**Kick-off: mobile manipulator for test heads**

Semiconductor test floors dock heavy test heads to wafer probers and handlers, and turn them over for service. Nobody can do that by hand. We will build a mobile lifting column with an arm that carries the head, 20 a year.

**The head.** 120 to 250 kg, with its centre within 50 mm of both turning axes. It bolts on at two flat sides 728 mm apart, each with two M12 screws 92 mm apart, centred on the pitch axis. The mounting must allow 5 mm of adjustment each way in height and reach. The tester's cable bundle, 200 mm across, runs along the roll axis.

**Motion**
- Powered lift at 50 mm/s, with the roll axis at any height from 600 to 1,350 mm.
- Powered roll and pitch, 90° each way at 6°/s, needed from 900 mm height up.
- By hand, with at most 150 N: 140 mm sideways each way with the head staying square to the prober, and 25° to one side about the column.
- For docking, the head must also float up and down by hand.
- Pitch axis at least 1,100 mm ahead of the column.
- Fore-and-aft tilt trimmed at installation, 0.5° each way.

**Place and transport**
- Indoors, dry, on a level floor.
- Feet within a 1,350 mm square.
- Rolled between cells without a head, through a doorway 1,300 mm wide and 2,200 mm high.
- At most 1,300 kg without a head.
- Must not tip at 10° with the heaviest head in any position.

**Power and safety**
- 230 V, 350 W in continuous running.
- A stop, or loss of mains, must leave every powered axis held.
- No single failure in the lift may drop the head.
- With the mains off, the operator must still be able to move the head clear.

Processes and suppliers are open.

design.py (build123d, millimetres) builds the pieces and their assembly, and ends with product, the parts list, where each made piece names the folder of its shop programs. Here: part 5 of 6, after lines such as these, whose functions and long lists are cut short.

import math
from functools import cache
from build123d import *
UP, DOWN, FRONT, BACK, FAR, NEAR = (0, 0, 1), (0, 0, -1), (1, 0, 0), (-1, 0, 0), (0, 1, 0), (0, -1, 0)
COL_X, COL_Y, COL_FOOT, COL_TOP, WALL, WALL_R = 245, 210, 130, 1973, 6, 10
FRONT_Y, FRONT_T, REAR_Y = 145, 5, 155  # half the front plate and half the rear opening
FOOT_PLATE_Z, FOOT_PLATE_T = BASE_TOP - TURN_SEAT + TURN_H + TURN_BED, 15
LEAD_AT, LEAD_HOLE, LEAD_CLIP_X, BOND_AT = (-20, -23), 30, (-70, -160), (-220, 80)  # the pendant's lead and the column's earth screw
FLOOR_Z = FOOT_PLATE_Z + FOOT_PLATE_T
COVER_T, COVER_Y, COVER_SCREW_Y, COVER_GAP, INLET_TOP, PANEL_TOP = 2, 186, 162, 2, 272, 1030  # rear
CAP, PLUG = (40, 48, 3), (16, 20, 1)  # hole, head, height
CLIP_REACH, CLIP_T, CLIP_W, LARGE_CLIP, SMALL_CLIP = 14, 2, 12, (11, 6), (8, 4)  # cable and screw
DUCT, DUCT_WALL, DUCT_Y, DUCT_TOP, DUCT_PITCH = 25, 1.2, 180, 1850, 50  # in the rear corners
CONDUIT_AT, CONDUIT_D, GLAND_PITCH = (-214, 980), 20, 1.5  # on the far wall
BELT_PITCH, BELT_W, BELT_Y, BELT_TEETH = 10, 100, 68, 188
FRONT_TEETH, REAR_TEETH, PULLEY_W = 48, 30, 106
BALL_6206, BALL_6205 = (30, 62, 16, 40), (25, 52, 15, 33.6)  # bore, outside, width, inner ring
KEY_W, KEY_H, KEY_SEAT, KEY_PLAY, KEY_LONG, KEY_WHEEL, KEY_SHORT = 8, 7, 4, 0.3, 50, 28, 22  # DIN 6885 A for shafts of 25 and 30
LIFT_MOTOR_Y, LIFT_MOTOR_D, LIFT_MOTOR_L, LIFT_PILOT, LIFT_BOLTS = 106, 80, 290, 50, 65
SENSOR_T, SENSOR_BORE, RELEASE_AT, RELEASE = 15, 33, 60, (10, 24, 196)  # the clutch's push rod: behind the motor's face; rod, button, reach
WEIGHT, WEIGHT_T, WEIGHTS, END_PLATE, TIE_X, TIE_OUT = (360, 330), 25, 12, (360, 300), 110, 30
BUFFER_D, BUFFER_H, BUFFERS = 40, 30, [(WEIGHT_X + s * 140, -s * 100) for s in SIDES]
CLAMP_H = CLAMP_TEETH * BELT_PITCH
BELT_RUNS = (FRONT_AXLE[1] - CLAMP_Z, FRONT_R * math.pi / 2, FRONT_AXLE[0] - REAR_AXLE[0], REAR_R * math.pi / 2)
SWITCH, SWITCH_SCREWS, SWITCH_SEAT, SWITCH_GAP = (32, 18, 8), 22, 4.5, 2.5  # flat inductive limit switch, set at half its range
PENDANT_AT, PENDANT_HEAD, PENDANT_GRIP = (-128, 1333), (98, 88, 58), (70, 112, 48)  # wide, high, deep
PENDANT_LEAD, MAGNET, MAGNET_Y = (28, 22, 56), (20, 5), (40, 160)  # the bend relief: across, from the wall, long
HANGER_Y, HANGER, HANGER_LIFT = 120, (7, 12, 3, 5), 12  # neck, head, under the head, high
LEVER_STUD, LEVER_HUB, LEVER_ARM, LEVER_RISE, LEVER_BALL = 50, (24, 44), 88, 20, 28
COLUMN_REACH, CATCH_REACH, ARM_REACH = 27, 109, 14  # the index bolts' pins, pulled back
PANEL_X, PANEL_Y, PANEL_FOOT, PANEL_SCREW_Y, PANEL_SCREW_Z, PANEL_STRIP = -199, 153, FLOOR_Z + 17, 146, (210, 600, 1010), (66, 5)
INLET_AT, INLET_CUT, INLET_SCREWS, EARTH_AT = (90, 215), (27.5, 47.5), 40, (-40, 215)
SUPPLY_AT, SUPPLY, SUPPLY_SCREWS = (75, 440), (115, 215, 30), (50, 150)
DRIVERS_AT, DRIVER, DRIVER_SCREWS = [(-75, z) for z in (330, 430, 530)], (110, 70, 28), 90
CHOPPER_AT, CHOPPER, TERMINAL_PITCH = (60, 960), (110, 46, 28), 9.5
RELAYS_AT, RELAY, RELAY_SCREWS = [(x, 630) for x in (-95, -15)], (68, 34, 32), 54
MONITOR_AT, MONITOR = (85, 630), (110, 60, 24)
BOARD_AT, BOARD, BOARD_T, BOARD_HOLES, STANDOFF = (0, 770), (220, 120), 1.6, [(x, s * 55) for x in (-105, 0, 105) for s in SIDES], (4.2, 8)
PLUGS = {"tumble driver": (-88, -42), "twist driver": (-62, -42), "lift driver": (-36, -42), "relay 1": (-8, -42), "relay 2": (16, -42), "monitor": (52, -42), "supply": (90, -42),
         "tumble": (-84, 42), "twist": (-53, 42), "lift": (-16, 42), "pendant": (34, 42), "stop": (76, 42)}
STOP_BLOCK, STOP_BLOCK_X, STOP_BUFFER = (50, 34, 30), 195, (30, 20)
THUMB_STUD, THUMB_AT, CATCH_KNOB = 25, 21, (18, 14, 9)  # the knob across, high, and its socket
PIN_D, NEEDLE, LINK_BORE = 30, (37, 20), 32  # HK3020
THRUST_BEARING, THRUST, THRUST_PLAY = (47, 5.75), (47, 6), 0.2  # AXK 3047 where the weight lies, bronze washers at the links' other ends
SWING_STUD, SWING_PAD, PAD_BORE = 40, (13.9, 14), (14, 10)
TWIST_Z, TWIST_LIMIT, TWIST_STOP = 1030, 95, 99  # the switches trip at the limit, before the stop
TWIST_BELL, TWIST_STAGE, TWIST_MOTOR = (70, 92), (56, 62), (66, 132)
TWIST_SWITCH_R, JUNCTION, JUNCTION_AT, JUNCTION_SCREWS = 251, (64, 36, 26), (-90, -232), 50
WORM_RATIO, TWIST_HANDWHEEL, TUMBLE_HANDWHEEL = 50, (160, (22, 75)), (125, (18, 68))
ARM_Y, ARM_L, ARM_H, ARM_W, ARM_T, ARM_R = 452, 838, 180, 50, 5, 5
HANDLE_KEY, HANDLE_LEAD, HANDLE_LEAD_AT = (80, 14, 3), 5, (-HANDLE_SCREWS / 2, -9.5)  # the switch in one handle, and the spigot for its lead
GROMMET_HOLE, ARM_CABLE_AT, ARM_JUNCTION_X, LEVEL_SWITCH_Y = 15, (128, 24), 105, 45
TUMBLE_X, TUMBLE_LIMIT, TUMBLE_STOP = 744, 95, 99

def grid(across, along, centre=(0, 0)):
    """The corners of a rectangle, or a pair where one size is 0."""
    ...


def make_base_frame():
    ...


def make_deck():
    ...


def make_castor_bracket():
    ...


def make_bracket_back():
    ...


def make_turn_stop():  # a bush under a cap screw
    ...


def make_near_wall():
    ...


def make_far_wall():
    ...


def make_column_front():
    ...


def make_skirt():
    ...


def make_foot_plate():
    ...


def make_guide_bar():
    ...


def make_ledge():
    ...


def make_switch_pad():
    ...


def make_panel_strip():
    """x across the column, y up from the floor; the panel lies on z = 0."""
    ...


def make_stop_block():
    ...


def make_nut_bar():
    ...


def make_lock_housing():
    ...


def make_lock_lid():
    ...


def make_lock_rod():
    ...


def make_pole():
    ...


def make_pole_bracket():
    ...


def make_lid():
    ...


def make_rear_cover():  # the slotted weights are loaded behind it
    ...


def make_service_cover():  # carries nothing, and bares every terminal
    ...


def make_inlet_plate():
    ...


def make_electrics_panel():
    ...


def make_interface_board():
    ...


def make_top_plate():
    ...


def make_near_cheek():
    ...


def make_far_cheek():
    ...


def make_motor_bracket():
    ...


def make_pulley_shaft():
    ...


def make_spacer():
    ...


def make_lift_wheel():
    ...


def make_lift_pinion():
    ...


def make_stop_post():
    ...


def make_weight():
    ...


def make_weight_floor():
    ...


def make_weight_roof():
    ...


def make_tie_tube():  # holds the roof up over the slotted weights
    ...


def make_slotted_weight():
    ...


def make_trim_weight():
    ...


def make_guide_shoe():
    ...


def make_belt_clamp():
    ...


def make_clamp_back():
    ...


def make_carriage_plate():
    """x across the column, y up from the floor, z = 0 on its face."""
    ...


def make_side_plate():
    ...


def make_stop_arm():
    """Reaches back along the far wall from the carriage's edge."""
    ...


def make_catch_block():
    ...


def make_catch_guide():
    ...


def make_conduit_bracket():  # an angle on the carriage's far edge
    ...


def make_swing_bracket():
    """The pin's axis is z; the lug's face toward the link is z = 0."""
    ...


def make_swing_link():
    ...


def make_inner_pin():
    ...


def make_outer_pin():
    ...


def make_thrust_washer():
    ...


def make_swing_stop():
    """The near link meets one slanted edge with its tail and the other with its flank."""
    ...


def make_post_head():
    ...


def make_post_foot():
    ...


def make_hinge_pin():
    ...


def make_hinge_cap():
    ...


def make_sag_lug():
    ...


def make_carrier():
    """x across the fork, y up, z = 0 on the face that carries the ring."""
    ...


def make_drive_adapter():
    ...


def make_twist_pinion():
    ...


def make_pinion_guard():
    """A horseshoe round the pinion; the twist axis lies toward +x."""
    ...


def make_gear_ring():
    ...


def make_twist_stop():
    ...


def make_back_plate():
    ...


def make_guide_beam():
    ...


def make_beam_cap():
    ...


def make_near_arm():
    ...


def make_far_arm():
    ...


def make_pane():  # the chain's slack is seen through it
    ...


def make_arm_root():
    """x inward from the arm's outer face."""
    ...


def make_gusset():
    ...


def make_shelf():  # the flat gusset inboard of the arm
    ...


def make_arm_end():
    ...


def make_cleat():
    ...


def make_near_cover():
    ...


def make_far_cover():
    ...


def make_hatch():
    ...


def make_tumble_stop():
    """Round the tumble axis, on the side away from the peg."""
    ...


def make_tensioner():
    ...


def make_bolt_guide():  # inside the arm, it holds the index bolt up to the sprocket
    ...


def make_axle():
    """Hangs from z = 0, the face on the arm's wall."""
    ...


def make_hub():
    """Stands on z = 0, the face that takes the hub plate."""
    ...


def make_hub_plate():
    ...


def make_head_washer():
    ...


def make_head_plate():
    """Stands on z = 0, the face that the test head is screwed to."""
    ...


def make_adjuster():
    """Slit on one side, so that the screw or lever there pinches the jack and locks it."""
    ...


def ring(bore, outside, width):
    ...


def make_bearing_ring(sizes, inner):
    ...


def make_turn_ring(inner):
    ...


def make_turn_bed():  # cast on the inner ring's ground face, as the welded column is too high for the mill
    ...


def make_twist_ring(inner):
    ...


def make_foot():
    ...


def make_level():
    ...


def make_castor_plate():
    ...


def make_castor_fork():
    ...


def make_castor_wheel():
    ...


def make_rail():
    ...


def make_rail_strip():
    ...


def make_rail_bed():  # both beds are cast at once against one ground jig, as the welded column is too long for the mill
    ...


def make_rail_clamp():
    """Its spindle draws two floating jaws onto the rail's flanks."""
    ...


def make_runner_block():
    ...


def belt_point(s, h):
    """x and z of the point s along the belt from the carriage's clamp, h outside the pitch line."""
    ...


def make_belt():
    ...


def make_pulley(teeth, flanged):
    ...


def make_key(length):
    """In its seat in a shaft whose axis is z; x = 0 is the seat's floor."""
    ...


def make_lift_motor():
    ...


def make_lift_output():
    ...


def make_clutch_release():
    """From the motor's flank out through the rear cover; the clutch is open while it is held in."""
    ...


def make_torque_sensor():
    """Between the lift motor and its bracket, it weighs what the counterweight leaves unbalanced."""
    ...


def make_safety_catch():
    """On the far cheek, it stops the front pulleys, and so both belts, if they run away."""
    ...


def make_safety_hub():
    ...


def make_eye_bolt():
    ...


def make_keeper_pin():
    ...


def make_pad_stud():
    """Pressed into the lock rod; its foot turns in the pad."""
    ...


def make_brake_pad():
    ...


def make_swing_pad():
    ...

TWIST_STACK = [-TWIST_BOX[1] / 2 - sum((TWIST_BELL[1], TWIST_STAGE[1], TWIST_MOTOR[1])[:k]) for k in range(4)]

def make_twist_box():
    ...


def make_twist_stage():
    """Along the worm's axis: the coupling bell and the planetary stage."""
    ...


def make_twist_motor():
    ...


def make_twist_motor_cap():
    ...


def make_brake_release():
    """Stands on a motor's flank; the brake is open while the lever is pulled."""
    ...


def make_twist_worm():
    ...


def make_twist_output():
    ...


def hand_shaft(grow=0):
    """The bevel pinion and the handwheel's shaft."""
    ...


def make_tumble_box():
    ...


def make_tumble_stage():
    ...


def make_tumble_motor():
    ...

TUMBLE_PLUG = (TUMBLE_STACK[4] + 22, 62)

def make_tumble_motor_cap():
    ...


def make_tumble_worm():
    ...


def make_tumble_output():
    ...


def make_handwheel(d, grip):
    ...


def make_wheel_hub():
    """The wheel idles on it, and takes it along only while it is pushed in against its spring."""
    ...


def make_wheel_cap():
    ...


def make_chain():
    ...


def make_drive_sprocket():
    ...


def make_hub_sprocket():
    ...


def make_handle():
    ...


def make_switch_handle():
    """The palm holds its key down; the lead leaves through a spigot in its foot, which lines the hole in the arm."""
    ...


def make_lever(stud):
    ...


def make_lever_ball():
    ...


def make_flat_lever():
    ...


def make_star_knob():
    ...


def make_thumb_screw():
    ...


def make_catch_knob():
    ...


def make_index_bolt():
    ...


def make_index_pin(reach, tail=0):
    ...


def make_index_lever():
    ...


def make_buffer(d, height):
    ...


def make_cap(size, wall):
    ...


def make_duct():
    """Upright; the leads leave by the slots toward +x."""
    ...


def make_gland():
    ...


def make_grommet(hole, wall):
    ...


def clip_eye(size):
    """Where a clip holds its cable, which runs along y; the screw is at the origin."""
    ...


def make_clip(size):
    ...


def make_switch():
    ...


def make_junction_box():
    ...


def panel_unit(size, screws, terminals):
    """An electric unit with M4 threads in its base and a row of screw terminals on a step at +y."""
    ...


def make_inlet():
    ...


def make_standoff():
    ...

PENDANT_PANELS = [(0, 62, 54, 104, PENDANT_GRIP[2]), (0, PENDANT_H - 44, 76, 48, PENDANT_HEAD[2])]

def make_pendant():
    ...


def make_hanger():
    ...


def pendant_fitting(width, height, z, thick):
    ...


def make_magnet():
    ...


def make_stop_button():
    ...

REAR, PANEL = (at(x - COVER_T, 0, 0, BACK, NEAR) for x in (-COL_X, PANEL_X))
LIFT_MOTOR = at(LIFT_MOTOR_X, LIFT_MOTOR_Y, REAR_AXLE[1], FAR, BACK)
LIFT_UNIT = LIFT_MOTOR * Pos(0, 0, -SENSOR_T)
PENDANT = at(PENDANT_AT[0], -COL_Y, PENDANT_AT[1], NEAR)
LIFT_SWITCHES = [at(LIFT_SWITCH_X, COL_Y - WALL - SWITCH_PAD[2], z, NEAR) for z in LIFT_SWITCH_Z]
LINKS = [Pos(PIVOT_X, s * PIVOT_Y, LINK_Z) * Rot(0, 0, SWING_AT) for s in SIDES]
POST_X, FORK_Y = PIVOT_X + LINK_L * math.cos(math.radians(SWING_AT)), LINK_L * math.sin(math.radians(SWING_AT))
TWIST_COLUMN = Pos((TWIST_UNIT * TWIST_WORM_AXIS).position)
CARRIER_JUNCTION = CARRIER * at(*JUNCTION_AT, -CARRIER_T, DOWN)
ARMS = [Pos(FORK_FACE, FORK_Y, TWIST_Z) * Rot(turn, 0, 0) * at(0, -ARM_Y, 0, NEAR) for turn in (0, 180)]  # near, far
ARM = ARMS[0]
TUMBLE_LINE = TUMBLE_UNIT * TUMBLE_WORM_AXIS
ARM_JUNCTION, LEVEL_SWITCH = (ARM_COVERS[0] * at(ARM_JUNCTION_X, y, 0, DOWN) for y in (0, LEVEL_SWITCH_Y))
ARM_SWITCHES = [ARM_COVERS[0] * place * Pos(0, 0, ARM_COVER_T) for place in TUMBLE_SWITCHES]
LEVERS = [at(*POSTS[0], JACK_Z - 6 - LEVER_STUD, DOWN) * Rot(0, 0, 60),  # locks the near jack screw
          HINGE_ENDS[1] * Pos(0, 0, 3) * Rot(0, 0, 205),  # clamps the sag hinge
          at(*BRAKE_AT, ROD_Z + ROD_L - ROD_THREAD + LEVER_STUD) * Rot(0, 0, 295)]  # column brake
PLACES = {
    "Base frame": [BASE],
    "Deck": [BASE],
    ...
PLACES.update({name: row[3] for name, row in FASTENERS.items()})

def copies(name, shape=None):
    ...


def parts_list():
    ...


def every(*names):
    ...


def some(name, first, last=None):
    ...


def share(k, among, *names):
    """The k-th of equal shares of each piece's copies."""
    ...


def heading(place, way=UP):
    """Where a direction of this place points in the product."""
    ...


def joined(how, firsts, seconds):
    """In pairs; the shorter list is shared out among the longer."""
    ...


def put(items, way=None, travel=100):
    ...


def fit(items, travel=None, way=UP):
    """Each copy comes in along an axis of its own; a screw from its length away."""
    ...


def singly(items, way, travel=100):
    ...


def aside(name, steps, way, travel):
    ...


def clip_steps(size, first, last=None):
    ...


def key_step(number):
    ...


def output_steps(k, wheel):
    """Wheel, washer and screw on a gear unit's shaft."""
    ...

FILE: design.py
def carriage_steps():
    steps = put(some("Belt clamp", 2), UP, 90) + [{"put": every("Belt"), "in_place": "threaded"}]
    steps += [{"put": some("Weight clamp screw", 3), "path": [[-45, 0, 0], [0, 0, 30], [-250, 0, 0]]}]  # over the tie nut
    steps += fit(some("Weight clamp screw", 1, 2) + some("Weight clamp screw", 4, 6), 300)
    steps += [{"put": some("Belt clamp", 1), "path": [[-3, 0, 0], [0, 0, -100]]}] + put(some("Clamp back", 1), FRONT)
    plate = put(every("Carriage plate")) + put(every("Swing stop"), FRONT) + fit(every("Swing stop screw"))
    plate += put(every("Catch guide"), BACK) + fit(every("Catch block")) + fit(every("Catch screw")) + fit(every("Lug dowel"))
    steps += aside("carriage plate", plate, FRONT, 60) + fit(every("Runner screw")) + fit(every("Carriage clamp screw")) + fit(every("Rail clamp screw"))
    steps += put(every("Side plate"), NEAR) + fit(every("Side screw")) + fit(every("Star knob"), 50) + put(every("Stop arm"), FAR) + fit(every("Stop arm screw"))
    steps += fit(every("Catch bolt", "Catch pin"), 130) + fit(some("Index screw", 3, 4)) + fit(every("Catch lever"), 20) + fit(every("Catch knob"), 20) + fit(every("Thumb screw"), 30)
    steps += put(every("Conduit bracket"), FAR) + fit(every("Conduit screw")) + fit(every("Conduit gland"), 30)
    return steps + put(every("Swing bracket"), FRONT) + fit(every("Lug screw")) + fit(every("Swing pad"), 20, DOWN)


def swing_steps():
    steps = []
    for k in range(2):
        needles, bearings, washers = share(k, 2, "Needle bearing"), every("Thrust bearing")[k::2], every("Thrust washer")[k::2]
        link = put(some("Swing link", k + 1)) + put(needles[::2], DOWN, 40) + put(needles[1::2], UP, 40) + (clip_steps("Large", 1) if k else [])
        steps += aside(f"link {k + 1}", link, heading(LINKS[k], FRONT), 100) + put(bearings[:1] + washers[:1], NEAR if k == 0 else FAR, 70) + put(some("Inner pin", k + 1), UP, 280)
        post = put(some("Post head", k + 1)) + put(some("Outer pin", k + 1), DOWN) + fit(some("Post set screw", k + 3))
        steps += put(bearings[1:], UP, 30) + aside(f"post {k + 1}", post, UP, 280) + put(washers[1:], DOWN, 70) + put(some("Post foot", k + 1), DOWN, 70)
    steps += fit(every("Inner set screw")) + fit(some("Post set screw", 1, 2))
    jacks = [aside(f"jack {k}", put(some("Jack screw", k)) + put(some("Jack nut", k), FRONT, 80), BACK, 70) for k in (1, 2)]
    return steps + jacks[0] + jacks[1]


def arm_steps(k):
    own = lambda *names: share(k, 2, *names)
    inward, side = heading(ARMS[k], DOWN), ("Near", "Far")[k]
    steps = put(every(side + " arm")) + put(own("Arm root"), BACK) + put(own("Arm end"), FRONT) + put(own("Cleat"), inward) + put(own("Shelf"), inward) + put(own("Gusset"), inward)
    steps += put(own("Axle"), inward) + fit(own("Axle dowel")) + fit(own("Axle screw")) + fit(own("Handle") + (every("Switch handle") if k == 0 else []), 30) + fit(own("Handle screw")) + fit(own("Handle nut"))
    hub = put(own("Hub")) + [step for n in (1, 0) for step in put([own("Hub bearing inner")[n], own("Hub bearing outer")[n]], inward, 50)]
    cover, hub_plate = put(every(side + " cover")), put(own("Hub plate")) + fit(own("Head washer")) + fit(own("Head screw"))
    if k == 0:
        steps += fit(every("Grommet"), 20) + put(every("Pane"), inward, 60)
        steps += fit(every("Arm bolt", "Arm pin"), 30) + put(every("Bolt guide"), inward, 60) + fit(some("Index screw", 5, 6)) + fit(every("Arm bolt lever"), 20)
        steps += aside("tumble drive", put(every(*TUMBLE_PARTS)) + key_step(3), NEAR, 60) + fit(every("Tumble box washer")) + fit(every("Tumble box screw"))
        steps += output_steps(2, every("Drive sprocket"))
        steps += fit(every("Tensioner"), 20) + fit(every("Tensioner screw")) + fit(every("Chain jack"))
        steps += fit(every("Tumble handwheel", "Tumble wheel cap", "Tumble wheel hub"), 50) + fit(some("Wheel set screw", 2))
        hub += fit(every("Hub sprocket")) + fit(every("Sprocket screw")) + fit(every("Tumble flag"))
        cover += put(every("Tumble stop"), inward) + fit(every("Sector screw")) + fit(every("Tumble switch", "Level switch") + some("Junction box", 2))
        cover += fit(every("Arm switch screw")) + fit(every("Arm junction screw")) + clip_steps("Small", 5, 6) + put(every("Hatch"), inward) + fit(every("Hatch screw"))
        hub_plate += fit(every("Tumble peg")) + fit(every("Hub stud"))
    steps += aside(side.lower() + " hub", hub, inward, 60) + fit(own("Axle washer")) + fit(own("Axle end screw"))
    steps += fit(every("Far arm screw")) if k else [{"put": every("Chain"), "in_place": "opened"}]
    steps += aside(side.lower() + " cover", cover, inward, 60) + fit(own("Arm cover screw")) + aside(side.lower() + " hub plate", hub_plate, inward, 60) + fit(own("Hub screw"))
    plate = put(own("Head plate")) + fit(own("Adjuster")) + fit(some("Adjuster screw", *((1, 7), (8, 15))[k])) + (fit(every("Flat lever"), 40) if k == 0 else [])
    steps += aside(side.lower() + " head plate", plate, inward, 60) + fit(own("Height jack")) + fit(own("Reach jack"))
    return aside(side.lower() + " arm", steps, FRONT, 100)


TWIST_PARTS = ("Twist box", "Twist stage", "Twist motor", "Twist motor cap", "Twist release", "Twist worm", "Twist output")
TUMBLE_PARTS = ("Tumble box", "Tumble stage", "Tumble motor", "Tumble motor cap", "Tumble release", "Tumble worm", "Tumble hand shaft", "Tumble output")


def fork_steps():
    steps = put(every("Back plate")) + fit(every("Ring dowel")) + put(every("Gear ring"), BACK) + fit(every("Gear screw"))
    steps += fit(some("Twist stop", 3), 30) + fit(every("Flag screw")) + clip_steps("Small", 4)
    steps += put(every("Twist outer ring", "Twist inner ring"), BACK) + fit(every("Ring screw"))
    steps += fit(every("Guide beam")) + fit(every("Beam screw")) + fit(every("Beam cap")) + fit(every("Cap screw")) + arm_steps(0) + arm_steps(1) + fit(every("Root screw"))
    adapter = put(every("Drive adapter")) + put(every("Pinion bearing inner", "Pinion bearing outer"), FRONT, 30)
    carrier = put(every("Carrier")) + fit(every("Carrier dowel")) + put(every("Sag lug"), BACK) + fit(every("Sag screw"))
    carrier += fit(some("Limit switch", 4, 5) + some("Twist stop", 1, 2) + some("Junction box", 1)) + fit(every("Twist stop screw"))
    carrier += fit(some("Switch screw", 7, 10)) + fit(every("Junction screw")) + aside("adapter", adapter, BACK, 60) + put(every(*TWIST_PARTS), BACK, 130) + fit(every("Adapter screw"))
    carrier += key_step(2) + output_steps(1, every("Twist pinion")) + fit(every("Twist handwheel", "Twist wheel cap", "Twist wheel hub"), 50) + fit(some("Wheel set screw", 1))
    carrier += singly(every("Pinion guard"), FRONT, 60) + fit(every("Guard screw"))
    steps += aside("carrier", carrier, BACK, 80) + fit(every("Carrier screw"))
    steps = aside("fork", steps, FRONT, 200) + fit(every("Hinge pin"), 100) + fit(some("Post set screw", 5, 6))
    return steps + fit(every("Hinge cap"), 30) + fit(every("Hinge screw")) + fit(every("Hinge washer"))


def closing_steps():
    steps = [step for k in range(len(LEVERS)) for step in fit(share(k, len(LEVERS), "Lever", "Lever ball"), LEVER_STUD + 5)]
    steps += [step for k in range(2) for step in fit(share(k, 2, "Swing lever", "Swing lever ball"), SWING_STUD + 5)]
    steps += fit(every("Column bolt", "Column pin", "Column bolt lever"), 50) + fit(some("Index screw", 1, 2))
    steps += singly(every("Slotted weight", "Trim weight"), BACK, 450) + fit(every("Keeper pin"), 210)
    panel = put(every("Electrics panel")) + put(every("Standoff"), FRONT, 20) + fit(every("Power supply", "Driver", "Stop relay", "Safety monitor", "Brake chopper"), 40) + fit(every("Unit screw"))
    panel += fit(every("Interface board"), 40) + fit(every("Board screw")) + fit(some("Junction box", 3), 40) + fit(every("Terminal screw")) + fit(every("Terminal nut"))
    inlet = put(every("Inlet plate")) + fit(every("Mains inlet"), 50) + fit(every("Inlet screw", "Earth stud")) + fit(every("Earth washer")) + fit(every("Inlet nut", "Earth nut"))
    steps += aside("electrics", panel, BACK, 100) + fit(every("Panel screw")) + aside("inlet", inlet, BACK, 60)
    steps += put(every("Service cover", "Rear cover"), BACK) + fit(every("Cover screw")) + fit(every("Lid")) + fit(every("Lid screw"))
    pendant = put(every(*PENDANT_PARTS)) + put(every("Magnet"), FAR, 20)
    return steps + [{"group": "pendant", "steps": pendant}, {"put": ["@pendant"], "path": [[0, 0, HANGER_LIFT], [0, -100, 0]]}]


PENDANT_PARTS = ("Pendant", "Key panel", "Lamp panel", "Pendant key", "Pendant lamp", "Selector", "Stop button")


# ---------------------------------------------------------------- cables


def cable(d, finish, *legs):
    """Each leg is a body and the points that it carries."""
    owners, points = zip(*[(body, Vector(p)) for body, *carried in legs for p in carried])
    ways = [(b - a).normalized() for a, b in zip(points[:1] + points, points[1:] + points[-1:])]
    return {"d": d, "finish": finish, "through": [[body, [round(c, 1) for c in p], [round(c, 3) for c in way]] for body, p, way in zip(owners, points, ways)]}


def belt_cord(y, front_body, rear_body):
    """One of the steel cords in a belt."""
    cord = lambda *runs: [(x, y, z) for x, z in (belt_point(s, 0) for s in runs)]
    rise, front, top, rear = (sum(BELT_RUNS[:k + 1]) for k in range(4))
    return cable(1, "white plastic", ("carriage", *cord(CLAMP_H / 2)), ("column", *cord(rise - 1, rise)), (front_body, *cord((rise + front) / 2)), ("column", *cord(front, top)),
                 (rear_body, *cord((top + rear) / 2)), ("column", *cord(rear, rear + 1)), ("weight", *cord(BELT_TEETH * BELT_PITCH - CLAMP_H / 2)))


def point(place, x=0, y=0, z=0):
    return (place * Pos(x, y, z)).position


def terminal(name, number, k):
    size, count = {"Power supply": (SUPPLY, 9), "Driver": (DRIVER, 9), "Stop relay": (RELAY, 5), "Safety monitor": (MONITOR, 9), "Brake chopper": (CHOPPER, 2)}[name]
    return point(PLACES[name][number - 1], (k - (count - 1) / 2) * TERMINAL_PITCH, size[1] / 2 - 8, size[2] / 2 + 4)


def through(size, number, *along):
    """Points on the cable that a clip holds."""
    x, z = clip_eye(LARGE_CLIP if size == "Large" else SMALL_CLIP)
    return [point(PLACES[size + " clip"][number - 1], x, y, z) for y in along]


def plug(name):
    return point(PLACES["Interface board"][0], *PLUGS[name], BOARD_T + 9)


WIRE_X = -239  # between the panel's units and the service cover


def out_of(end, toward):
    """From a terminal into the wiring plane."""
    run = Vector(0, toward[1] - end.Y, toward[2] - end.Z)
    return [end, Vector(WIRE_X + 7, end.Y, end.Z) + run.normalized() * 2, Vector(WIRE_X, end.Y, end.Z) + run.normalized() * min(14, run.length / 2.5)]


def wire(d, colour, a, b):
    return cable(d, colour + " plastic", ("column", *out_of(a, tuple(b)), *out_of(b, tuple(a))[::-1]))


def feeder(d, start, *route):
    return cable(d, "#9a9da0 plastic", ("column", *out_of(start, tuple(route[0])), *route))


def mains_wires():
    tab = lambda x, y: point(PLACES["Mains inlet"][0], x, y, -31)
    leave = lambda start, dy, dz: [start, start + Vector(7, dy / 3, dz / 3), start + Vector(8, dy, dz)]
    to_supply = lambda k: [end + Vector(dx, 0, dz) for end in [terminal("Power supply", 1, k)] for dx, dz in ((-4, -55), (-12, -20), (-8, -4), (0, 0))]
    stud_end = point(REAR, *EARTH_AT, -16)
    routes = [("brown", leave(tab(7, 14), 0, 20) + to_supply(0)), ("blue", leave(tab(-7, 14), 0, 20) + to_supply(1)),
              ("green", leave(tab(0, -12), 20, 0) + leave(stud_end, -20, 0)[::-1]), ("green", leave(stud_end, -8, 18) + to_supply(2)),
              ("green", leave(stud_end, 18, -6) + [(BOND_AT[0], BOND_AT[1] - 5, FLOOR_Z + 22), (*BOND_AT, FLOOR_Z + 5.6)])]
    return [cable(2.5, colour + " plastic", ("column", *route)) for colour, route in routes]


def panel_wires():
    supply = lambda k: terminal("Power supply", 1, k)
    wires = [wire(3, colour, terminal("Driver", 3, 2 * k), terminal("Brake chopper", 1, k)) for k, colour in enumerate(("red", "black"))]
    plus = [supply(8), terminal("Stop relay", 2, 4), terminal("Stop relay", 2, 0), terminal("Stop relay", 1, 4), terminal("Stop relay", 1, 0), terminal("Driver", 3, 0)]
    wires += [wire(3, "red", a, b) for a, b in zip(plus[::2], plus[1::2])] + [wire(3, "black", supply(5), terminal("Driver", 1, 2))]
    wires += [wire(3, colour, terminal("Driver", n, k), terminal("Driver", n + 1, k)) for n in (1, 2) for colour, k in (("red", 0), ("black", 2))]
    wires += [wire(2, "red", supply(7), plug("supply")), wire(2, "black", supply(4), plug("supply") + Vector(0, -4, 0))]
    wires += [wire(3.5, "grey", plug(f"relay {n}"), terminal("Stop relay", n, 2)) for n in (1, 2)] + [wire(4.5, "grey", plug("monitor"), terminal("Safety monitor", 1, 4))]
    return wires + [wire(3.5, "grey", plug(f"{axis} driver"), terminal("Driver", 3 - k, 8 - k)) for k, axis in enumerate(("lift", "twist", "tumble"))]


def column_cables():
    duct = lambda side, dx, dy, *heights: [point(PLACES["Cable duct"][side > 0], dx, dy, z - PANEL_TOP) for z in heights]
    rising = lambda side, dx, dy, top: [(WIRE_X + 2, side * 125, 880), (WIRE_X + 13 + dx, side * 165 + dy, 940), *duct(side, dx, dy, 1000, PANEL_TOP, 1080, top - 50, top)]
    motor_end = point(LIFT_UNIT, 32, 0, 20 - LIFT_MOTOR_L)
    to_motor = lambda dx, dy: [*rising(-1, dx, dy, DUCT_TOP), (-214 + dx, motor_end.Y + dy, 1880), (-180, motor_end.Y + dy, motor_end.Z), motor_end + Vector(0, dy, 0)]
    cables = [feeder(6, terminal("Driver", 3, 4), (WIRE_X, 100, 700), *to_motor(0, -5)), feeder(4, plug("lift"), *to_motor(0, 5))]
    sensor = point(LIFT_MOTOR, LIFT_MOTOR_D / 2, 0, -SENSOR_T / 2)
    cables.append(feeder(4, plug("lift"), *rising(1, -6, 0, DUCT_TOP), (-222, 160, 1884), (-185, sensor.Y + 8, sensor.Z), sensor - Vector(25, 0, 0), sensor))
    low, *upper = (point(switch, -SWITCH[0] / 2, 0, SWITCH[2] / 2) for switch in LIFT_SWITCHES)
    under_strip = [(-222, 178, 205), (-214, 178, FLOOR_Z + 12), (-198, 178, FLOOR_Z + 8), (-186, 180, FLOOR_Z + 22), (-189, 176, low.Z - 20), (-188, low.Y + 1, low.Z - 5)]
    cables.append(feeder(3, plug("lift"), (WIRE_X, 135, 790), (-224, 175, 700), *under_strip, low))
    for end, slot, dy in zip(upper, (1300, 1550), (-5, 5)):
        cables.append(feeder(3, plug("lift"), *rising(1, 1, dy, slot - 20), *duct(1, 5, dy, slot - 6), *duct(1, DUCT / 2 + 2, dy, slot), end - Vector(12, 0, 0), end))
    starts = (terminal("Driver", 2, 4), terminal("Driver", 1, 4), plug("twist"), plug("tumble"))
    box = lambda k, y, z: point(PLACES["Junction box"][2], 8 * k - 12, y, z)
    return cables + [feeder(4.5, start, box(k, -70, 34), box(k, -40, 18), box(k, -JUNCTION[1] / 2, 13)) for k, start in enumerate(starts)]


def pendant_lead():
    start, (x, y) = point(PENDANT, PENDANT_LEAD[0], -PENDANT_LEAD[2], PENDANT_LEAD[1]), LEAD_AT
    fork = Vector(WIRE_X, y, BOARD_AT[1] - 20)  # where the sheath ends
    lead = cable(7, "#9a9da0 plastic", ("column", start, start - Vector(0, 0, 60), (-96, -240, 800), (-88, -268, 300)),
                 ("base", (-92, -286, 130), *through("Small", 1, 22, 8, -8), (-56, -287, 22), (12, -285, 12), (45, -230, 12), (30, -120, 14), (5, -55, 55)),
                 ("column", (x + 9, y, 115), (x + 8, y, 148), (x, y, 166), (x - 18, y, 176), *through("Small", 2, -10, 10), *through("Small", 3, -10, 10),
                  (PANEL_X, y, FLOOR_Z + 6), (PANEL_X - 24, y, FLOOR_Z + 16), (WIRE_X + 2, y, FLOOR_Z + 45), (WIRE_X, y, 300), (WIRE_X, y, 600), fork))
    return [lead] + [cable(d, "#9a9da0 plastic", ("column", fork, *out_of(plug(name), tuple(fork))[::-1])) for d, name in ((4.5, "pendant"), (3.5, "stop"))]

def arm_cables():
    grey, (x, z) = "#9a9da0 plastic", CONDUIT_AT
    gland, link = PLACES["Conduit gland"][1], lambda *p: point(LINKS[1], *p)
    yoke = lambda x, y, z: (POST_X + x, FORK_Y + y, z)
    inside = lambda x, y, deep: point(ARM, x, y, -deep)
    box = lambda x, y: point(CARRIER_JUNCTION, x, y, JUNCTION[2] / 2)
    motor = point(TWIST_COLUMN, TWIST_MOTOR[0] / 2 + 10, 0, TWIST_STACK[3] + 48)
    tumble_plug = point(TUMBLE_LINE, 8 - TUMBLE_PLUG[1], 0, TUMBLE_PLUG[0] + 9)
    switch_end = lambda place, side: point(place, side * SWITCH[0] / 2, 0, SWITCH[2] / 2)
    low, high = PLACES["Limit switch"][3:]
    hole = lambda dx, dy, deep: inside(ARM_JUNCTION_X + dx, dy, deep)  # under the arm's junction box
    conduit = [("column", (x, COL_Y + 28, z), (x + 2, COL_Y + 72, z - 20), (x + 12, COL_Y + 88, z - 90), (x + 110, COL_Y + 65, 660), (60, 255, 470), (195, 251, 420)),
               ("carriage", (274, 251, 470), point(gland, 0, 0, 280), point(gland, 0, 0, 28))]
    return [
        cable(CONDUIT_D, "black plastic", *conduit),
        cable(11, grey, ("column", point(PLACES["Junction box"][2], -JUNCTION[0] / 2, 0, JUNCTION[2] / 2), (x, COL_Y - 30, z), (x, COL_Y - 6, z)),
              *conduit, ("carriage", point(gland, 0, 0, 10), point(gland, 0, 0, -30), point(gland, 30, 0, -68), point(gland, 72, -4, -40)),
              ("far link", link(60, 42, -14), link(95, 6, -14), *through("Large", 1, 25, 10, -10, -22), link(205, -10, -20)), ("yoke", yoke(-62, 110, 860), yoke(-20, 40, 810), yoke(16, -20, 798), box(JUNCTION[0] / 2, 0))),
        cable(7, grey, ("yoke", point(CARRIER_JUNCTION, -14, 0, JUNCTION[2]), yoke(-35, -108, 800), yoke(-75, -150, 808), yoke(-75, -240, 818), yoke(-25, -325, 820), motor + Vector(0, 8, 55), motor)),
        cable(8, grey, ("yoke", box(14, JUNCTION[1] / 2), yoke(10, -40, 740), yoke(4, -50, 690), yoke(4, -110, 664), yoke(4, -170, 664), yoke(4, -230, 700), yoke(0, -260, 770),
                        yoke(-35, -245, 860), yoke(-60, -180, 890), yoke(-40, -110, 900)),
              ("fork", yoke(50, -80, 920), yoke(125, -95, 945), yoke(152, -150, 1005), yoke(138, -215, 1028), *through("Small", 4, -35, -10, 10), yoke(140, -335, TWIST_Z),
               inside(36, 0, 80), inside(54, 0, 66), point(ARM_JUNCTION, -JUNCTION[0] / 2, 0, JUNCTION[2] / 2))),
        cable(7, grey, ("fork", hole(0, -3, ARM_W), hole(1, -8, 35), hole(6, -25, 25), inside(124, -58, 24), inside(ARM_CABLE_AT[0], -78, ARM_CABLE_AT[1]), inside(ARM_CABLE_AT[0] + 1, -ARM_H / 2 - 2, ARM_CABLE_AT[1]),
                        inside(150, -114, 4), inside(220, -125, -12), inside(310, -132, -30), inside(395, -116, -52), tumble_plug)),
        cable(3, "black plastic", ("yoke", switch_end(low, 1), yoke(55, -6, 775), yoke(53, 0, 763), yoke(38, -6, 756), yoke(22, -40, 754), box(26, JUNCTION[1] / 2 + 12), box(26, JUNCTION[1] / 2))),
        cable(3, "black plastic", ("yoke", switch_end(high, -1), yoke(55, -6, 1285), yoke(53, 0, 1297), yoke(36, -6, 1304), yoke(26, -40, 1290), yoke(26, -102, 1240), yoke(26, -140, 1150), yoke(26, -140, 900),
                                   box(-14, -JUNCTION[1] / 2 - 20), box(-14, -JUNCTION[1] / 2))),
        cable(3, "black plastic", ("fork", switch_end(LEVEL_SWITCH, 1), hole(28, LEVEL_SWITCH_Y - 3, 55), hole(30, 30, 59), hole(24, JUNCTION[1] / 2, 62))),
        cable(3, "black plastic", ("fork", point(PLACES["Switch handle"][0], *HANDLE_LEAD_AT, -ARM_T), inside(63, 70, 15), inside(68, 46, 20), hole(-18, 20, 31), hole(-6, 5, 42), hole(-5, 2, ARM_W))),
        *[cable(3, "black plastic", ("fork", hole(0, 4 + 2 * s, ARM_W), hole(4, 6 + 2 * s, 42), hole(20, 10 + 2 * s, 40.5),
                                     *(p + Vector(0, 0, 1.6 * s) for n in (5, 6) for p in through("Small", n, 40, 10, -10)), inside(TUMBLE_X - 80, s * 60, 41), switch_end(switch, s)))
          for switch, s in zip(ARM_SWITCHES, (1, -1))],
    ]


LOOSE_PLATES = every("Slotted weight", "Trim weight")
SHAFT_PARTS = ("Pulley shaft", "Spacer", "Long key", "Wheel key", "Shaft bearing inner", "Shaft washer", "Shaft screw")
PLATE_PARTS = ("Hub", "Hub bearing outer", "Hub plate", "Hub screw", "Head plate", "Head washer", "Head screw", "Adjuster", "Height jack", "Reach jack")


if __name__ == "__main__":
    assembly = Compound(children=[
        *copies("Base frame", make_base_frame()),  # Base frame
        *copies("Deck", make_deck()),  # Deck
        *copies("Level", make_level()),  # Level
        *copies("Turn outer ring", make_turn_ring(inner=False)),  # Turn outer ring
        *copies("Turn inner ring", make_turn_ring(inner=True)),  # Turn inner ring
        *copies("Turn bed", make_turn_bed()),  # Turn bed
        *copies("Turn stop", make_turn_stop()),  # Turn stop
        *copies("Near wall", make_near_wall()),  # Near wall
        *copies("Far wall", make_far_wall()),  # Far wall
        *copies("Column front", make_column_front()),  # Column front
        *copies("Skirt", make_skirt()),  # Skirt
        *copies("Foot plate", make_foot_plate()),  # Foot plate
        *copies("Lock housing", make_lock_housing()),  # Lock housing
        *copies("Lock lid", make_lock_lid()),  # Lock lid
        *copies("Brake pad", make_brake_pad()),  # Brake pad
        *copies("Pad stud", make_pad_stud()),  # Pad stud
        *copies("Column bolt", make_index_bolt()),  # Column bolt
        *copies("Column pin", make_index_pin(COLUMN_REACH)),  # Column pin
        *copies("Column bolt lever", make_index_lever()),  # Column bolt lever
        *copies("Pole", make_pole()),  # Pole
        *copies("Pendant", make_pendant()),  # Pendant
        *copies("Key panel", pendant_fitting(*PENDANT_PANELS[0][2:], 0.5)),  # Key panel
        *copies("Lamp panel", pendant_fitting(*PENDANT_PANELS[1][2:], 0.5)),  # Lamp panel
        *copies("Selector", pendant_fitting(12, 26, PENDANT_HEAD[2] + 0.5, 12)),  # Selector
        *copies("Stop button", make_stop_button()),  # Stop button
        *copies("Magnet", make_magnet()),  # Magnet
        *copies("Hanger", make_hanger()),  # Hanger
        *copies("Cap", make_cap(CAP, WALL)),  # Cap
        *copies("Hole plug", make_cap(PLUG, FRONT_T)),  # Hole plug
        *copies("Lid", make_lid()),  # Lid
        *copies("Rear cover", make_rear_cover()),  # Rear cover
        *copies("Service cover", make_service_cover()),  # Service cover
        *copies("Inlet plate", make_inlet_plate()),  # Inlet plate
        *copies("Panel strip", make_panel_strip()),  # Panel strip
        *copies("Cable duct", make_duct()),  # Cable duct
        *copies("Electrics panel", make_electrics_panel()),  # Electrics panel
        *copies("Interface board", make_interface_board()),  # Interface board
        *copies("Power supply", panel_unit(SUPPLY, grid(*SUPPLY_SCREWS), 9)),  # Power supply
        *copies("Brake chopper", panel_unit(CHOPPER, grid(DRIVER_SCREWS, 0), 2)),  # Brake chopper
        *copies("Safety monitor", panel_unit(MONITOR, grid(DRIVER_SCREWS, 0), 9)),  # Safety monitor
        *copies("Floor grommet", make_grommet(LEAD_HOLE, FOOT_PLATE_T)),  # Floor grommet
        *copies("Mains inlet", make_inlet()),  # Mains inlet
        *copies("Top plate", make_top_plate()),  # Top plate
        *copies("Near cheek", make_near_cheek()),  # Near cheek
        *copies("Far cheek", make_far_cheek()),  # Far cheek
        *copies("Motor bracket", make_motor_bracket()),  # Motor bracket
        *copies("Lift motor", make_lift_motor()),  # Lift motor
        *copies("Clutch release", make_clutch_release()),  # Clutch release
        *copies("Torque sensor", make_torque_sensor()),  # Torque sensor
        *copies("Safety catch", make_safety_catch()),  # Safety catch
        *copies("Safety hub", make_safety_hub()),  # Safety hub
        *copies("Lift output", make_lift_output()),  # Lift output
        *copies("Lift pinion", make_lift_pinion()),  # Lift pinion
        *copies("Lift wheel", make_lift_wheel()),  # Lift wheel
        *copies("Weight floor", make_weight_floor()),  # Weight floor
        *copies("Weight roof", make_weight_roof()),  # Weight roof
        *copies("Carriage plate", make_carriage_plate()),  # Carriage plate
        *copies("Side plate", make_side_plate()),  # Side plate
        *copies("Rail clamp", make_rail_clamp()),  # Rail clamp
        *copies("Star knob", make_star_knob()),  # Star knob
        *copies("Stop arm", make_stop_arm()),  # Stop arm
        *copies("Stop block", make_stop_block()),  # Stop block
        *copies("Carriage buffer", make_buffer(*STOP_BUFFER)),  # Carriage buffer
        *copies("Catch block", make_catch_block()),  # Catch block
        *copies("Catch guide", make_catch_guide()),  # Catch guide
        *copies("Catch bolt", make_index_bolt()),  # Catch bolt
        *copies("Catch pin", make_index_pin(CATCH_REACH, CATCH_KNOB[2])),  # Catch pin
        *copies("Catch lever", make_index_lever()),  # Catch lever
        *copies("Catch knob", make_catch_knob()),  # Catch knob
        *copies("Thumb screw", make_thumb_screw()),  # Thumb screw
        *copies("Conduit bracket", make_conduit_bracket()),  # Conduit bracket
        *copies("Swing stop", make_swing_stop()),  # Swing stop
        *copies("Hinge pin", make_hinge_pin()),  # Hinge pin
        *copies("Hinge cap", make_hinge_cap()),  # Hinge cap
        *copies("Carrier", make_carrier()),  # Carrier
        *copies("Drive adapter", make_drive_adapter()),  # Drive adapter
        *copies("Pinion bearing inner", make_bearing_ring(BALL_6205, inner=True)),  # Pinion bearing inner
        *copies("Pinion bearing outer", make_bearing_ring(BALL_6205, inner=False)),  # Pinion bearing outer
        *copies("Twist box", make_twist_box()),  # Twist box
        *copies("Twist stage", make_twist_stage()),  # Twist stage
        *copies("Twist motor", make_twist_motor()),  # Twist motor
        *copies("Twist motor cap", make_twist_motor_cap()),  # Twist motor cap
        *copies("Twist release", make_brake_release()),  # Twist release
        *copies("Twist worm", make_twist_worm()),  # Twist worm
        *copies("Twist output", make_twist_output()),  # Twist output
        *copies("Twist pinion", make_twist_pinion()),  # Twist pinion
        *copies("Twist handwheel", make_handwheel(*TWIST_HANDWHEEL)),  # Twist handwheel
        *copies("Twist wheel cap", make_wheel_cap()),  # Twist wheel cap
        *copies("Twist wheel hub", make_wheel_hub()),  # Twist wheel hub
        *copies("Twist outer ring", make_twist_ring(inner=False)),  # Twist outer ring
        *copies("Twist inner ring", make_twist_ring(inner=True)),  # Twist inner ring
        *copies("Gear ring", make_gear_ring()),  # Gear ring
        *copies("Twist stop", make_twist_stop()),  # Twist stop
        *copies("Back plate", make_back_plate()),  # Back plate
        *copies("Near arm", make_near_arm()),  # Near arm
        *copies("Far arm", make_far_arm()),  # Far arm
        *copies("Near cover", make_near_cover()),  # Near cover
        *copies("Far cover", make_far_cover()),  # Far cover
        *copies("Hatch", make_hatch()),  # Hatch
        *copies("Pane", make_pane()),  # Pane
        *copies("Tumble stop", make_tumble_stop()),  # Tumble stop
        *copies("Level switch", make_switch()),  # Level switch
        *copies("Grommet", make_grommet(GROMMET_HOLE, ARM_T)),  # Grommet
        *copies("Tumble box", make_tumble_box()),  # Tumble box
        *copies("Tumble stage", make_tumble_stage()),  # Tumble stage
        *copies("Tumble motor", make_tumble_motor()),  # Tumble motor
        *copies("Tumble motor cap", make_tumble_motor_cap()),  # Tumble motor cap
        *copies("Tumble release", make_brake_release()),  # Tumble release
        *copies("Tumble worm", make_tumble_worm()),  # Tumble worm
        *copies("Tumble output", make_tumble_output()),  # Tumble output
        *copies("Tumble hand shaft", hand_shaft()),  # Tumble hand shaft
        *copies("Tumble handwheel", make_handwheel(*TUMBLE_HANDWHEEL)),  # Tumble handwheel
        *copies("Tumble wheel cap", make_wheel_cap()),  # Tumble wheel cap
        *copies("Tumble wheel hub", make_wheel_hub()),  # Tumble wheel hub
        *copies("Drive sprocket", make_drive_sprocket()),  # Drive sprocket
        *copies("Hub sprocket", make_hub_sprocket()),  # Hub sprocket
        *copies("Chain", make_chain()),  # Chain
        *copies("Tensioner", make_tensioner()),  # Tensioner
        *copies("Bolt guide", make_bolt_guide()),  # Bolt guide
        *copies("Arm bolt", make_index_bolt()),  # Arm bolt
        *copies("Arm pin", make_index_pin(ARM_REACH)),  # Arm pin
        *copies("Arm bolt lever", make_index_lever()),  # Arm bolt lever
        *copies("Flat lever", make_flat_lever()),  # Flat lever
        *copies("Foot", make_foot()),  # Foot
        *copies("Castor bracket", make_castor_bracket()),  # Castor bracket
        *copies("Bracket back", make_bracket_back()),  # Bracket back
        *copies("Castor plate", make_castor_plate()),  # Castor plate
        *copies("Castor fork", make_castor_fork()),  # Castor fork
        *copies("Castor wheel", make_castor_wheel()),  # Castor wheel
        *copies("Guide bar", make_guide_bar()),  # Guide bar
        *copies("Ledge", make_ledge()),  # Ledge
        *copies("Switch pad", make_switch_pad()),  # Switch pad
        *copies("Nut bar", make_nut_bar()),  # Nut bar
        *copies("Rail", make_rail()),  # Rail
        *copies("Rail bed", make_rail_bed()),  # Rail bed
        *copies("Rail strip", make_rail_strip()),  # Rail strip
        *copies("Runner block", make_runner_block()),  # Runner block
        *copies("Lock rod", make_lock_rod()),  # Lock rod
        *copies("Pole bracket", make_pole_bracket()),  # Pole bracket
        *copies("Pendant key", pendant_fitting(16, 18, PENDANT_GRIP[2] + 0.5, 3)),  # Pendant key
        *copies("Pendant lamp", pendant_fitting(6, 6, PENDANT_HEAD[2] + 0.5, 1.5)),  # Pendant lamp
        *copies("Buffer", make_buffer(BUFFER_D, BUFFER_H)),  # Buffer
        *copies("Stop post", make_stop_post()),  # Stop post
        *copies("Pulley shaft", make_pulley_shaft()),  # Pulley shaft
        *copies("Front pulley", make_pulley(FRONT_TEETH, flanged=False)),  # Front pulley
        *copies("Rear pulley", make_pulley(REAR_TEETH, flanged=True)),  # Rear pulley
        *copies("Spacer", make_spacer()),  # Spacer
        *copies("Long key", make_key(KEY_LONG)),  # Long key
        *copies("Wheel key", make_key(KEY_WHEEL)),  # Wheel key
        *copies("Short key", make_key(KEY_SHORT)),  # Short key
        *copies("Shaft bearing inner", make_bearing_ring(BALL_6206, inner=True)),  # Shaft bearing inner
        *copies("Shaft bearing outer", make_bearing_ring(BALL_6206, inner=False)),  # Shaft bearing outer
        *copies("Belt", make_belt()),  # Belt
        *copies("Belt clamp", make_belt_clamp()),  # Belt clamp
        *copies("Clamp back", make_clamp_back()),  # Clamp back
        *copies("Weight", make_weight()),  # Weight
        *copies("Tie tube", make_tie_tube()),  # Tie tube
        *copies("Slotted weight", make_slotted_weight()),  # Slotted weight
        *copies("Trim weight", make_trim_weight()),  # Trim weight
        *copies("Keeper pin", make_keeper_pin()),  # Keeper pin
        *copies("Eye bolt", make_eye_bolt()),  # Eye bolt
        *copies("Guide shoe", make_guide_shoe()),  # Guide shoe
        *copies("Driver", panel_unit(DRIVER, grid(DRIVER_SCREWS, 0), 9)),  # Driver
        *copies("Stop relay", panel_unit(RELAY, grid(RELAY_SCREWS, 0), 5)),  # Stop relay
        *copies("Standoff", make_standoff()),  # Standoff
        *copies("Limit switch", make_switch()),  # Limit switch
        *copies("Tumble switch", make_switch()),  # Tumble switch
        *copies("Large clip", make_clip(LARGE_CLIP)),  # Large clip
        *copies("Small clip", make_clip(SMALL_CLIP)),  # Small clip
        *copies("Pinion guard", make_pinion_guard()),  # Pinion guard
        *copies("Junction box", make_junction_box()),  # Junction box
        *copies("Conduit gland", make_gland()),  # Conduit gland
        *copies("Swing bracket", make_swing_bracket()),  # Swing bracket
        *copies("Swing link", make_swing_link()),  # Swing link
        *copies("Needle bearing", ring(PIN_D, *NEEDLE)),  # Needle bearing
        *copies("Inner pin", make_inner_pin()),  # Inner pin
        *copies("Outer pin", make_outer_pin()),  # Outer pin
        *copies("Thrust washer", make_thrust_washer()),  # Thrust washer
        *copies("Thrust bearing", ring(PIN_D + 0.1, *THRUST_BEARING)),  # Thrust bearing
        *copies("Swing pad", make_swing_pad()),  # Swing pad
        *copies("Swing lever", make_lever(SWING_STUD)),  # Swing lever
        *copies("Swing lever ball", make_lever_ball()),  # Swing lever ball
        *copies("Post head", make_post_head()),  # Post head
        *copies("Post foot", make_post_foot()),  # Post foot
        *copies("Sag lug", make_sag_lug()),  # Sag lug
        *copies("Lever", make_lever(LEVER_STUD)),  # Lever
        *copies("Lever ball", make_lever_ball()),  # Lever ball
        *copies("Guide beam", make_guide_beam()),  # Guide beam
        *copies("Beam cap", make_beam_cap()),  # Beam cap
        *copies("Arm root", make_arm_root()),  # Arm root
        *copies("Shelf", make_shelf()),  # Shelf
        *copies("Gusset", make_gusset()),  # Gusset
        *copies("Arm end", make_arm_end()),  # Arm end
        *copies("Cleat", make_cleat()),  # Cleat
        *copies("Handle", make_handle()),  # Handle
        *copies("Switch handle", make_switch_handle()),  # Switch handle
        *copies("Axle", make_axle()),  # Axle
        *copies("Hub", make_hub()),  # Hub
        *copies("Hub bearing inner", make_bearing_ring(BALL_6206, inner=True)),  # Hub bearing inner
        *copies("Hub bearing outer", make_bearing_ring(BALL_6206, inner=False)),  # Hub bearing outer
        *copies("Hub plate", make_hub_plate()),  # Hub plate
        *copies("Head plate", make_head_plate()),  # Head plate
        *copies("Head washer", make_head_washer()),  # Head washer
        *copies("Adjuster", make_adjuster()),  # Adjuster
        *copies("Foot nut"),  # Foot nut
        *copies("Deck screw"),  # Deck screw
        *copies("Turn stop screw"),  # Turn stop screw
        *copies("Bracket screw"),  # Bracket screw
        *copies("Castor screw"),  # Castor screw
        *copies("Castor nut"),  # Castor nut
        *copies("Turn outer screw"),  # Turn outer screw
        *copies("Turn inner screw"),  # Turn inner screw
        *copies("Rail screw"),  # Rail screw
        *copies("Pole screw"),  # Pole screw
        *copies("Cover screw"),  # Cover screw
        *copies("Panel screw"),  # Panel screw
        *copies("Lid screw"),  # Lid screw
        *copies("Unit screw"),  # Unit screw
        *copies("Inlet screw"),  # Inlet screw
        *copies("Inlet nut"),  # Inlet nut
        *copies("Earth stud"),  # Earth stud
        *copies("Earth washer"),  # Earth washer
        *copies("Earth nut"),  # Earth nut
        *copies("Bond washer"),  # Bond washer
        *copies("Bond screw"),  # Bond screw
        *copies("Large clip screw"),  # Large clip screw
        *copies("Small clip screw"),  # Small clip screw
        *copies("Index tip"),  # Index tip
        *copies("Terminal screw"),  # Terminal screw
        *copies("Terminal nut"),  # Terminal nut
        *copies("Board screw"),  # Board screw
        *copies("Top screw"),  # Top screw
        *copies("Hanger screw"),  # Hanger screw
        *copies("Cheek screw"),  # Cheek screw
        *copies("Lift motor screw"),  # Lift motor screw
        *copies("Sensor screw"),  # Sensor screw
        *copies("Safety screw"),  # Safety screw
        *copies("Shaft washer"),  # Shaft washer
        *copies("Shaft screw"),  # Shaft screw
        *copies("Output washer"),  # Output washer
        *copies("Output screw"),  # Output screw
        *copies("Tie rod"),  # Tie rod
        *copies("Tie washer"),  # Tie washer
        *copies("Tie nut"),  # Tie nut
        *copies("Shoe washer"),  # Shoe washer
        *copies("Shoe screw"),  # Shoe screw
        *copies("Clamp foot screw"),  # Clamp foot screw
        *copies("Weight clamp screw"),  # Weight clamp screw
        *copies("Carriage clamp screw"),  # Carriage clamp screw
        *copies("Runner screw"),  # Runner screw
        *copies("Side screw"),  # Side screw
        *copies("Rail clamp screw"),  # Rail clamp screw
        *copies("Stop arm screw"),  # Stop arm screw
        *copies("Catch screw"),  # Catch screw
        *copies("Index screw"),  # Index screw
        *copies("Conduit screw"),  # Conduit screw
        *copies("Swing stop screw"),  # Swing stop screw
        *copies("Lug screw"),  # Lug screw
        *copies("Lug dowel"),  # Lug dowel
        *copies("Inner set screw"),  # Inner set screw
        *copies("Post set screw"),  # Post set screw
        *copies("Jack screw"),  # Jack screw
        *copies("Jack nut"),  # Jack nut
        *copies("Hinge screw"),  # Hinge screw
        *copies("Hinge washer"),  # Hinge washer
        *copies("Sag screw"),  # Sag screw
        *copies("Carrier screw"),  # Carrier screw
        *copies("Carrier dowel"),  # Carrier dowel
        *copies("Adapter screw"),  # Adapter screw
        *copies("Wheel set screw"),  # Wheel set screw
        *copies("Switch screw"),  # Switch screw
        *copies("Arm switch screw"),  # Arm switch screw
        *copies("Guard screw"),  # Guard screw
        *copies("Junction screw"),  # Junction screw
        *copies("Arm junction screw"),  # Arm junction screw
        *copies("Ring screw"),  # Ring screw
        *copies("Gear screw"),  # Gear screw
        *copies("Ring dowel"),  # Ring dowel
        *copies("Twist stop screw"),  # Twist stop screw
        *copies("Flag screw"),  # Flag screw
        *copies("Beam screw"),  # Beam screw
        *copies("Cap screw"),  # Cap screw
        *copies("Root screw"),  # Root screw
        *copies("Handle screw"),  # Handle screw
        *copies("Handle nut"),  # Handle nut
        *copies("Arm cover screw"),  # Arm cover screw
        *copies("Hatch screw"),  # Hatch screw
        *copies("Far arm screw"),  # Far arm screw
        *copies("Sector screw"),  # Sector screw
        *copies("Tumble peg"),  # Tumble peg
        *copies("Hub stud"),  # Hub stud
        *copies("Axle screw"),  # Axle screw
        *copies("Axle dowel"),  # Axle dowel
        *copies("Axle washer"),  # Axle washer
        *copies("Axle end screw"),  # Axle end screw
        *copies("Sprocket screw"),  # Sprocket screw
        *copies("Tumble flag"),  # Tumble flag
        *copies("Hub screw"),  # Hub screw
        *copies("Head screw"),  # Head screw
        *copies("Adjuster screw"),  # Adjuster screw
        *copies("Height jack"),  # Height jack
        *copies("Reach jack"),  # Reach jack
        *copies("Tumble box washer"),  # Tumble box washer
        *copies("Tumble box screw"),  # Tumble box screw
        *copies("Tensioner screw"),  # Tensioner screw
        *copies("Chain jack"),  # Chain jack
    ])
    product = {
        "name": "Test head manipulator",
        "yearly": 20,
        "pieces": parts_list(),
        "bodies": {
            "base": every("Base frame"),
            **{f"castor fork {k}": some("Castor fork", k) for k in range(1, 5)},
            **{f"castor wheel {k}": some("Castor wheel", k) for k in range(1, 5)},
            "column": every("Turn inner ring", "Turn bed", "Turn inner screw", "Near wall", "Far wall", "Column front", "Skirt", "Foot plate", "Guide bar", "Ledge", "Switch pad", "Panel strip",
                            "Stop block", "Carriage buffer", "Lock housing", "Lock lid", "Brake pad", "Pad stud", "Column bolt", "Floor grommet", "Bond washer", "Bond screw", "Nut bar",
                            "Rail bed", "Rail", "Rail screw", "Rail strip", "Pole", "Pole bracket", "Pole screw", *PENDANT_PARTS, "Magnet", "Hanger", "Cap", "Hole plug", "Lid", "Lid screw",
                            "Rear cover", "Service cover", "Inlet plate", "Cover screw", "Cable duct", "Electrics panel", "Panel screw", "Interface board", "Standoff", "Board screw",
                            "Power supply", "Driver", "Stop relay", "Safety monitor", "Brake chopper", "Unit screw", "Mains inlet", "Inlet screw", "Inlet nut", "Earth stud", "Earth washer", "Earth nut",
                            "Terminal screw", "Terminal nut", "Top plate", "Top screw", "Near cheek", "Far cheek", "Cheek screw", "Shaft bearing outer", "Safety catch", "Safety screw",
                            "Motor bracket", "Hanger screw", "Lift motor", "Clutch release", "Torque sensor", "Sensor screw", "Lift motor screw", "Stop post", "Buffer", "Belt")
            + some("Lever", 3) + some("Lever ball", 3) + some("Index screw", 1, 2) + some("Limit switch", 1, 3) + some("Switch screw", 1, 6) + some("Conduit gland", 1) + some("Junction box", 3)
            + some("Lock rod", 1) + some("Small clip", 2, 3) + some("Small clip screw", 2, 3),
            "turn index": every("Column pin", "Column bolt lever", "Index tip") + some("Lock rod", 2),  # the rod is set on the pin's thread with threadlocker
            "transport bolt": every("Catch pin", "Catch lever", "Catch knob"),
            "tumble index": every("Arm pin", "Arm bolt lever"),
            "front shaft": every("Front pulley", "Safety hub") + share(0, 2, *SHAFT_PARTS),
            "rear shaft": every("Rear pulley", "Lift wheel") + share(1, 2, *SHAFT_PARTS),
            "lift output": every("Lift output", "Lift pinion") + some("Short key", 1) + share(0, 3, "Output washer", "Output screw"),
            "weight": every("Weight floor", "Weight", "Weight roof", "Tie rod", "Tie tube", "Tie washer", "Tie nut", "Guide shoe", "Shoe washer", "Shoe screw", "Clamp foot screw", "Weight clamp screw",
                            "Slotted weight", "Trim weight", "Keeper pin", "Eye bolt")
            + share(1, 2, "Belt clamp", "Clamp back"),
            "carriage": every("Carriage plate", "Runner block", "Runner screw", "Carriage clamp screw", "Side plate", "Side screw", "Rail clamp", "Rail clamp screw", "Star knob", "Stop arm", "Stop arm screw",
                              "Catch block", "Catch screw", "Catch guide", "Catch bolt", "Thumb screw", "Conduit bracket", "Conduit screw", "Swing stop", "Swing stop screw",
                              "Swing bracket", "Lug screw", "Lug dowel", "Inner pin", "Inner set screw", "Swing pad", "Swing lever", "Swing lever ball")
            + share(0, 2, "Belt clamp", "Clamp back", "Thrust washer", "Thrust bearing") + some("Index screw", 3, 4) + some("Conduit gland", 2),
            "near link": share(0, 2, "Swing link", "Needle bearing"),
            "far link": share(1, 2, "Swing link", "Needle bearing") + every("Large clip", "Large clip screw"),
            "yoke": every("Outer pin", "Post head", "Post foot", "Post set screw", "Jack screw", "Jack nut", "Hinge pin", "Hinge cap", "Hinge screw", "Hinge washer", "Sag lug", "Sag screw",
                          "Carrier", "Carrier screw", "Carrier dowel", "Twist outer ring", "Twist stop screw", "Drive adapter", "Adapter screw", "Pinion bearing outer", *TWIST_PARTS[:5],
                          "Junction screw", "Pinion guard", "Guard screw")
            + share(1, 2, "Thrust washer", "Thrust bearing") + some("Lever", 1, 2) + some("Lever ball", 1, 2) + some("Limit switch", 4, 5) + some("Switch screw", 7, 10)
            + some("Twist stop", 1, 2) + some("Junction box", 1),
            "twist output": every("Twist output", "Twist pinion", "Pinion bearing inner") + some("Short key", 2) + share(1, 3, "Output washer", "Output screw"),
            "twist worm": every("Twist worm", "Twist wheel hub") + some("Wheel set screw", 1),
            "twist handwheel": every("Twist handwheel", "Twist wheel cap"),
            "fork": every("Back plate", "Twist inner ring", "Ring screw", "Ring dowel", "Gear ring", "Gear screw", "Flag screw", "Guide beam", "Beam screw", "Beam cap", "Cap screw",
                          "Near arm", "Far arm", "Far arm screw", "Pane", "Arm root", "Root screw", "Shelf", "Gusset", "Arm end", "Cleat", "Handle", "Switch handle", "Handle screw", "Handle nut",
                          "Near cover", "Far cover", "Arm cover screw", "Hatch", "Hatch screw", "Tumble stop", "Sector screw", "Level switch",
                          "Axle", "Axle screw", "Axle dowel", "Axle washer", "Axle end screw", "Hub bearing inner", *TUMBLE_PARTS[:5], "Tumble box washer", "Tumble box screw", "Chain",
                          "Tensioner", "Tensioner screw", "Chain jack", "Arm bolt", "Bolt guide", "Grommet", "Tumble switch", "Arm switch screw", "Arm junction screw")
            + some("Twist stop", 3) + some("Index screw", 5, 6) + some("Junction box", 2) + some("Small clip", 4, 6) + some("Small clip screw", 4, 6),
            "tumble output": every("Tumble output", "Drive sprocket") + some("Short key", 3) + share(2, 3, "Output washer", "Output screw"),
            "tumble worm": every("Tumble worm"),
            "tumble hand shaft": every("Tumble hand shaft", "Tumble wheel hub") + some("Wheel set screw", 2),
            "tumble handwheel": every("Tumble handwheel", "Tumble wheel cap"),
            "near plate": every("Hub sprocket", "Sprocket screw", "Tumble flag", "Tumble peg", "Hub stud", "Flat lever") + some("Adjuster screw", 1, 7) + share(0, 2, *PLATE_PARTS),
            "far plate": some("Adjuster screw", 8, 15) + share(1, 2, *PLATE_PARTS),
        },
        "joins": [
            *joined("weld", every("Bracket back"), every("Castor bracket")),
            *joined("weld", every("Near wall", "Far wall", "Column front", "Lock housing"), every("Skirt")),
            *joined("weld", every("Near wall", "Far wall"), every("Column front")),
            *joined("weld", every("Near wall", "Far wall"), every("Foot plate")),
            *joined("weld", every("Guide bar"), every("Near wall", "Far wall")),
            *joined("weld", every("Ledge"), every("Near wall", "Far wall")),
            *joined("weld", every("Panel strip"), every("Near wall", "Far wall")),
            *joined("weld", every("Switch pad", "Stop block"), every("Far wall")),
            *joined("weld", every("Lock housing", "Lock lid"), every("Near wall")),
            *joined("weld", every("Lock lid"), every("Lock housing")),
            *[join for name in ("Arm root", "Shelf", "Arm end", "Cleat") for join in joined("weld", every(name), every("Near arm", "Far arm"))],
            *[join for name in ("Shelf", "Gusset") for join in joined("weld", every(name), every("Arm root"))],
            *joined("weld", every("Gusset"), every("Shelf")),
            *joined("press", every("Needle bearing"), every("Swing link")),
            *joined("press", every("Hub bearing outer"), every("Hub")),
            *joined("press", every("Axle dowel"), every("Axle")),
            *joined("press", every("Lug dowel"), every("Carriage plate")),
            *joined("press", every("Carrier dowel"), every("Carrier")),
            *joined("press", every("Ring dowel"), every("Back plate")),
            ["Tumble peg-1", "Hub plate-1", "press"],
            *joined("press", every("Standoff"), every("Electrics panel")),
            *joined("press", every("Lever ball", "Swing lever ball"), every("Lever", "Swing lever")),
            *joined("press", every("Column bolt lever", "Catch lever", "Arm bolt lever"), every("Column pin", "Catch pin", "Arm pin")),
            ["Catch knob-1", "Catch pin-1", "press"],
            ["Index tip-1", "Lock rod-2", "press"],
            ["Pad stud-1", "Lock rod-1", "press"],
            ["Cap-1", "Near wall-1", "snap"],
            *joined("snap", every("Hole plug"), every("Column front")),
            *[join for name in ("Rail bed", "Cable duct") for join in joined("glue", every(name), every("Near wall", "Far wall"))],
            *joined("glue", every("Rail strip"), every("Rail")),
            ["Turn bed-1", "Foot plate-1", "glue"],
            ["Pane-1", "Near arm-1", "glue"],
            *joined("rests", LOOSE_PLATES, some("Weight", WEIGHTS) + LOOSE_PLATES[:-1]),
            ["Keeper pin-1", "Weight roof-1", "rests"],
            *joined("glue", every("Magnet"), every("Pendant")),
            *joined("magnet", every("Magnet"), every("Near wall")),
        ],
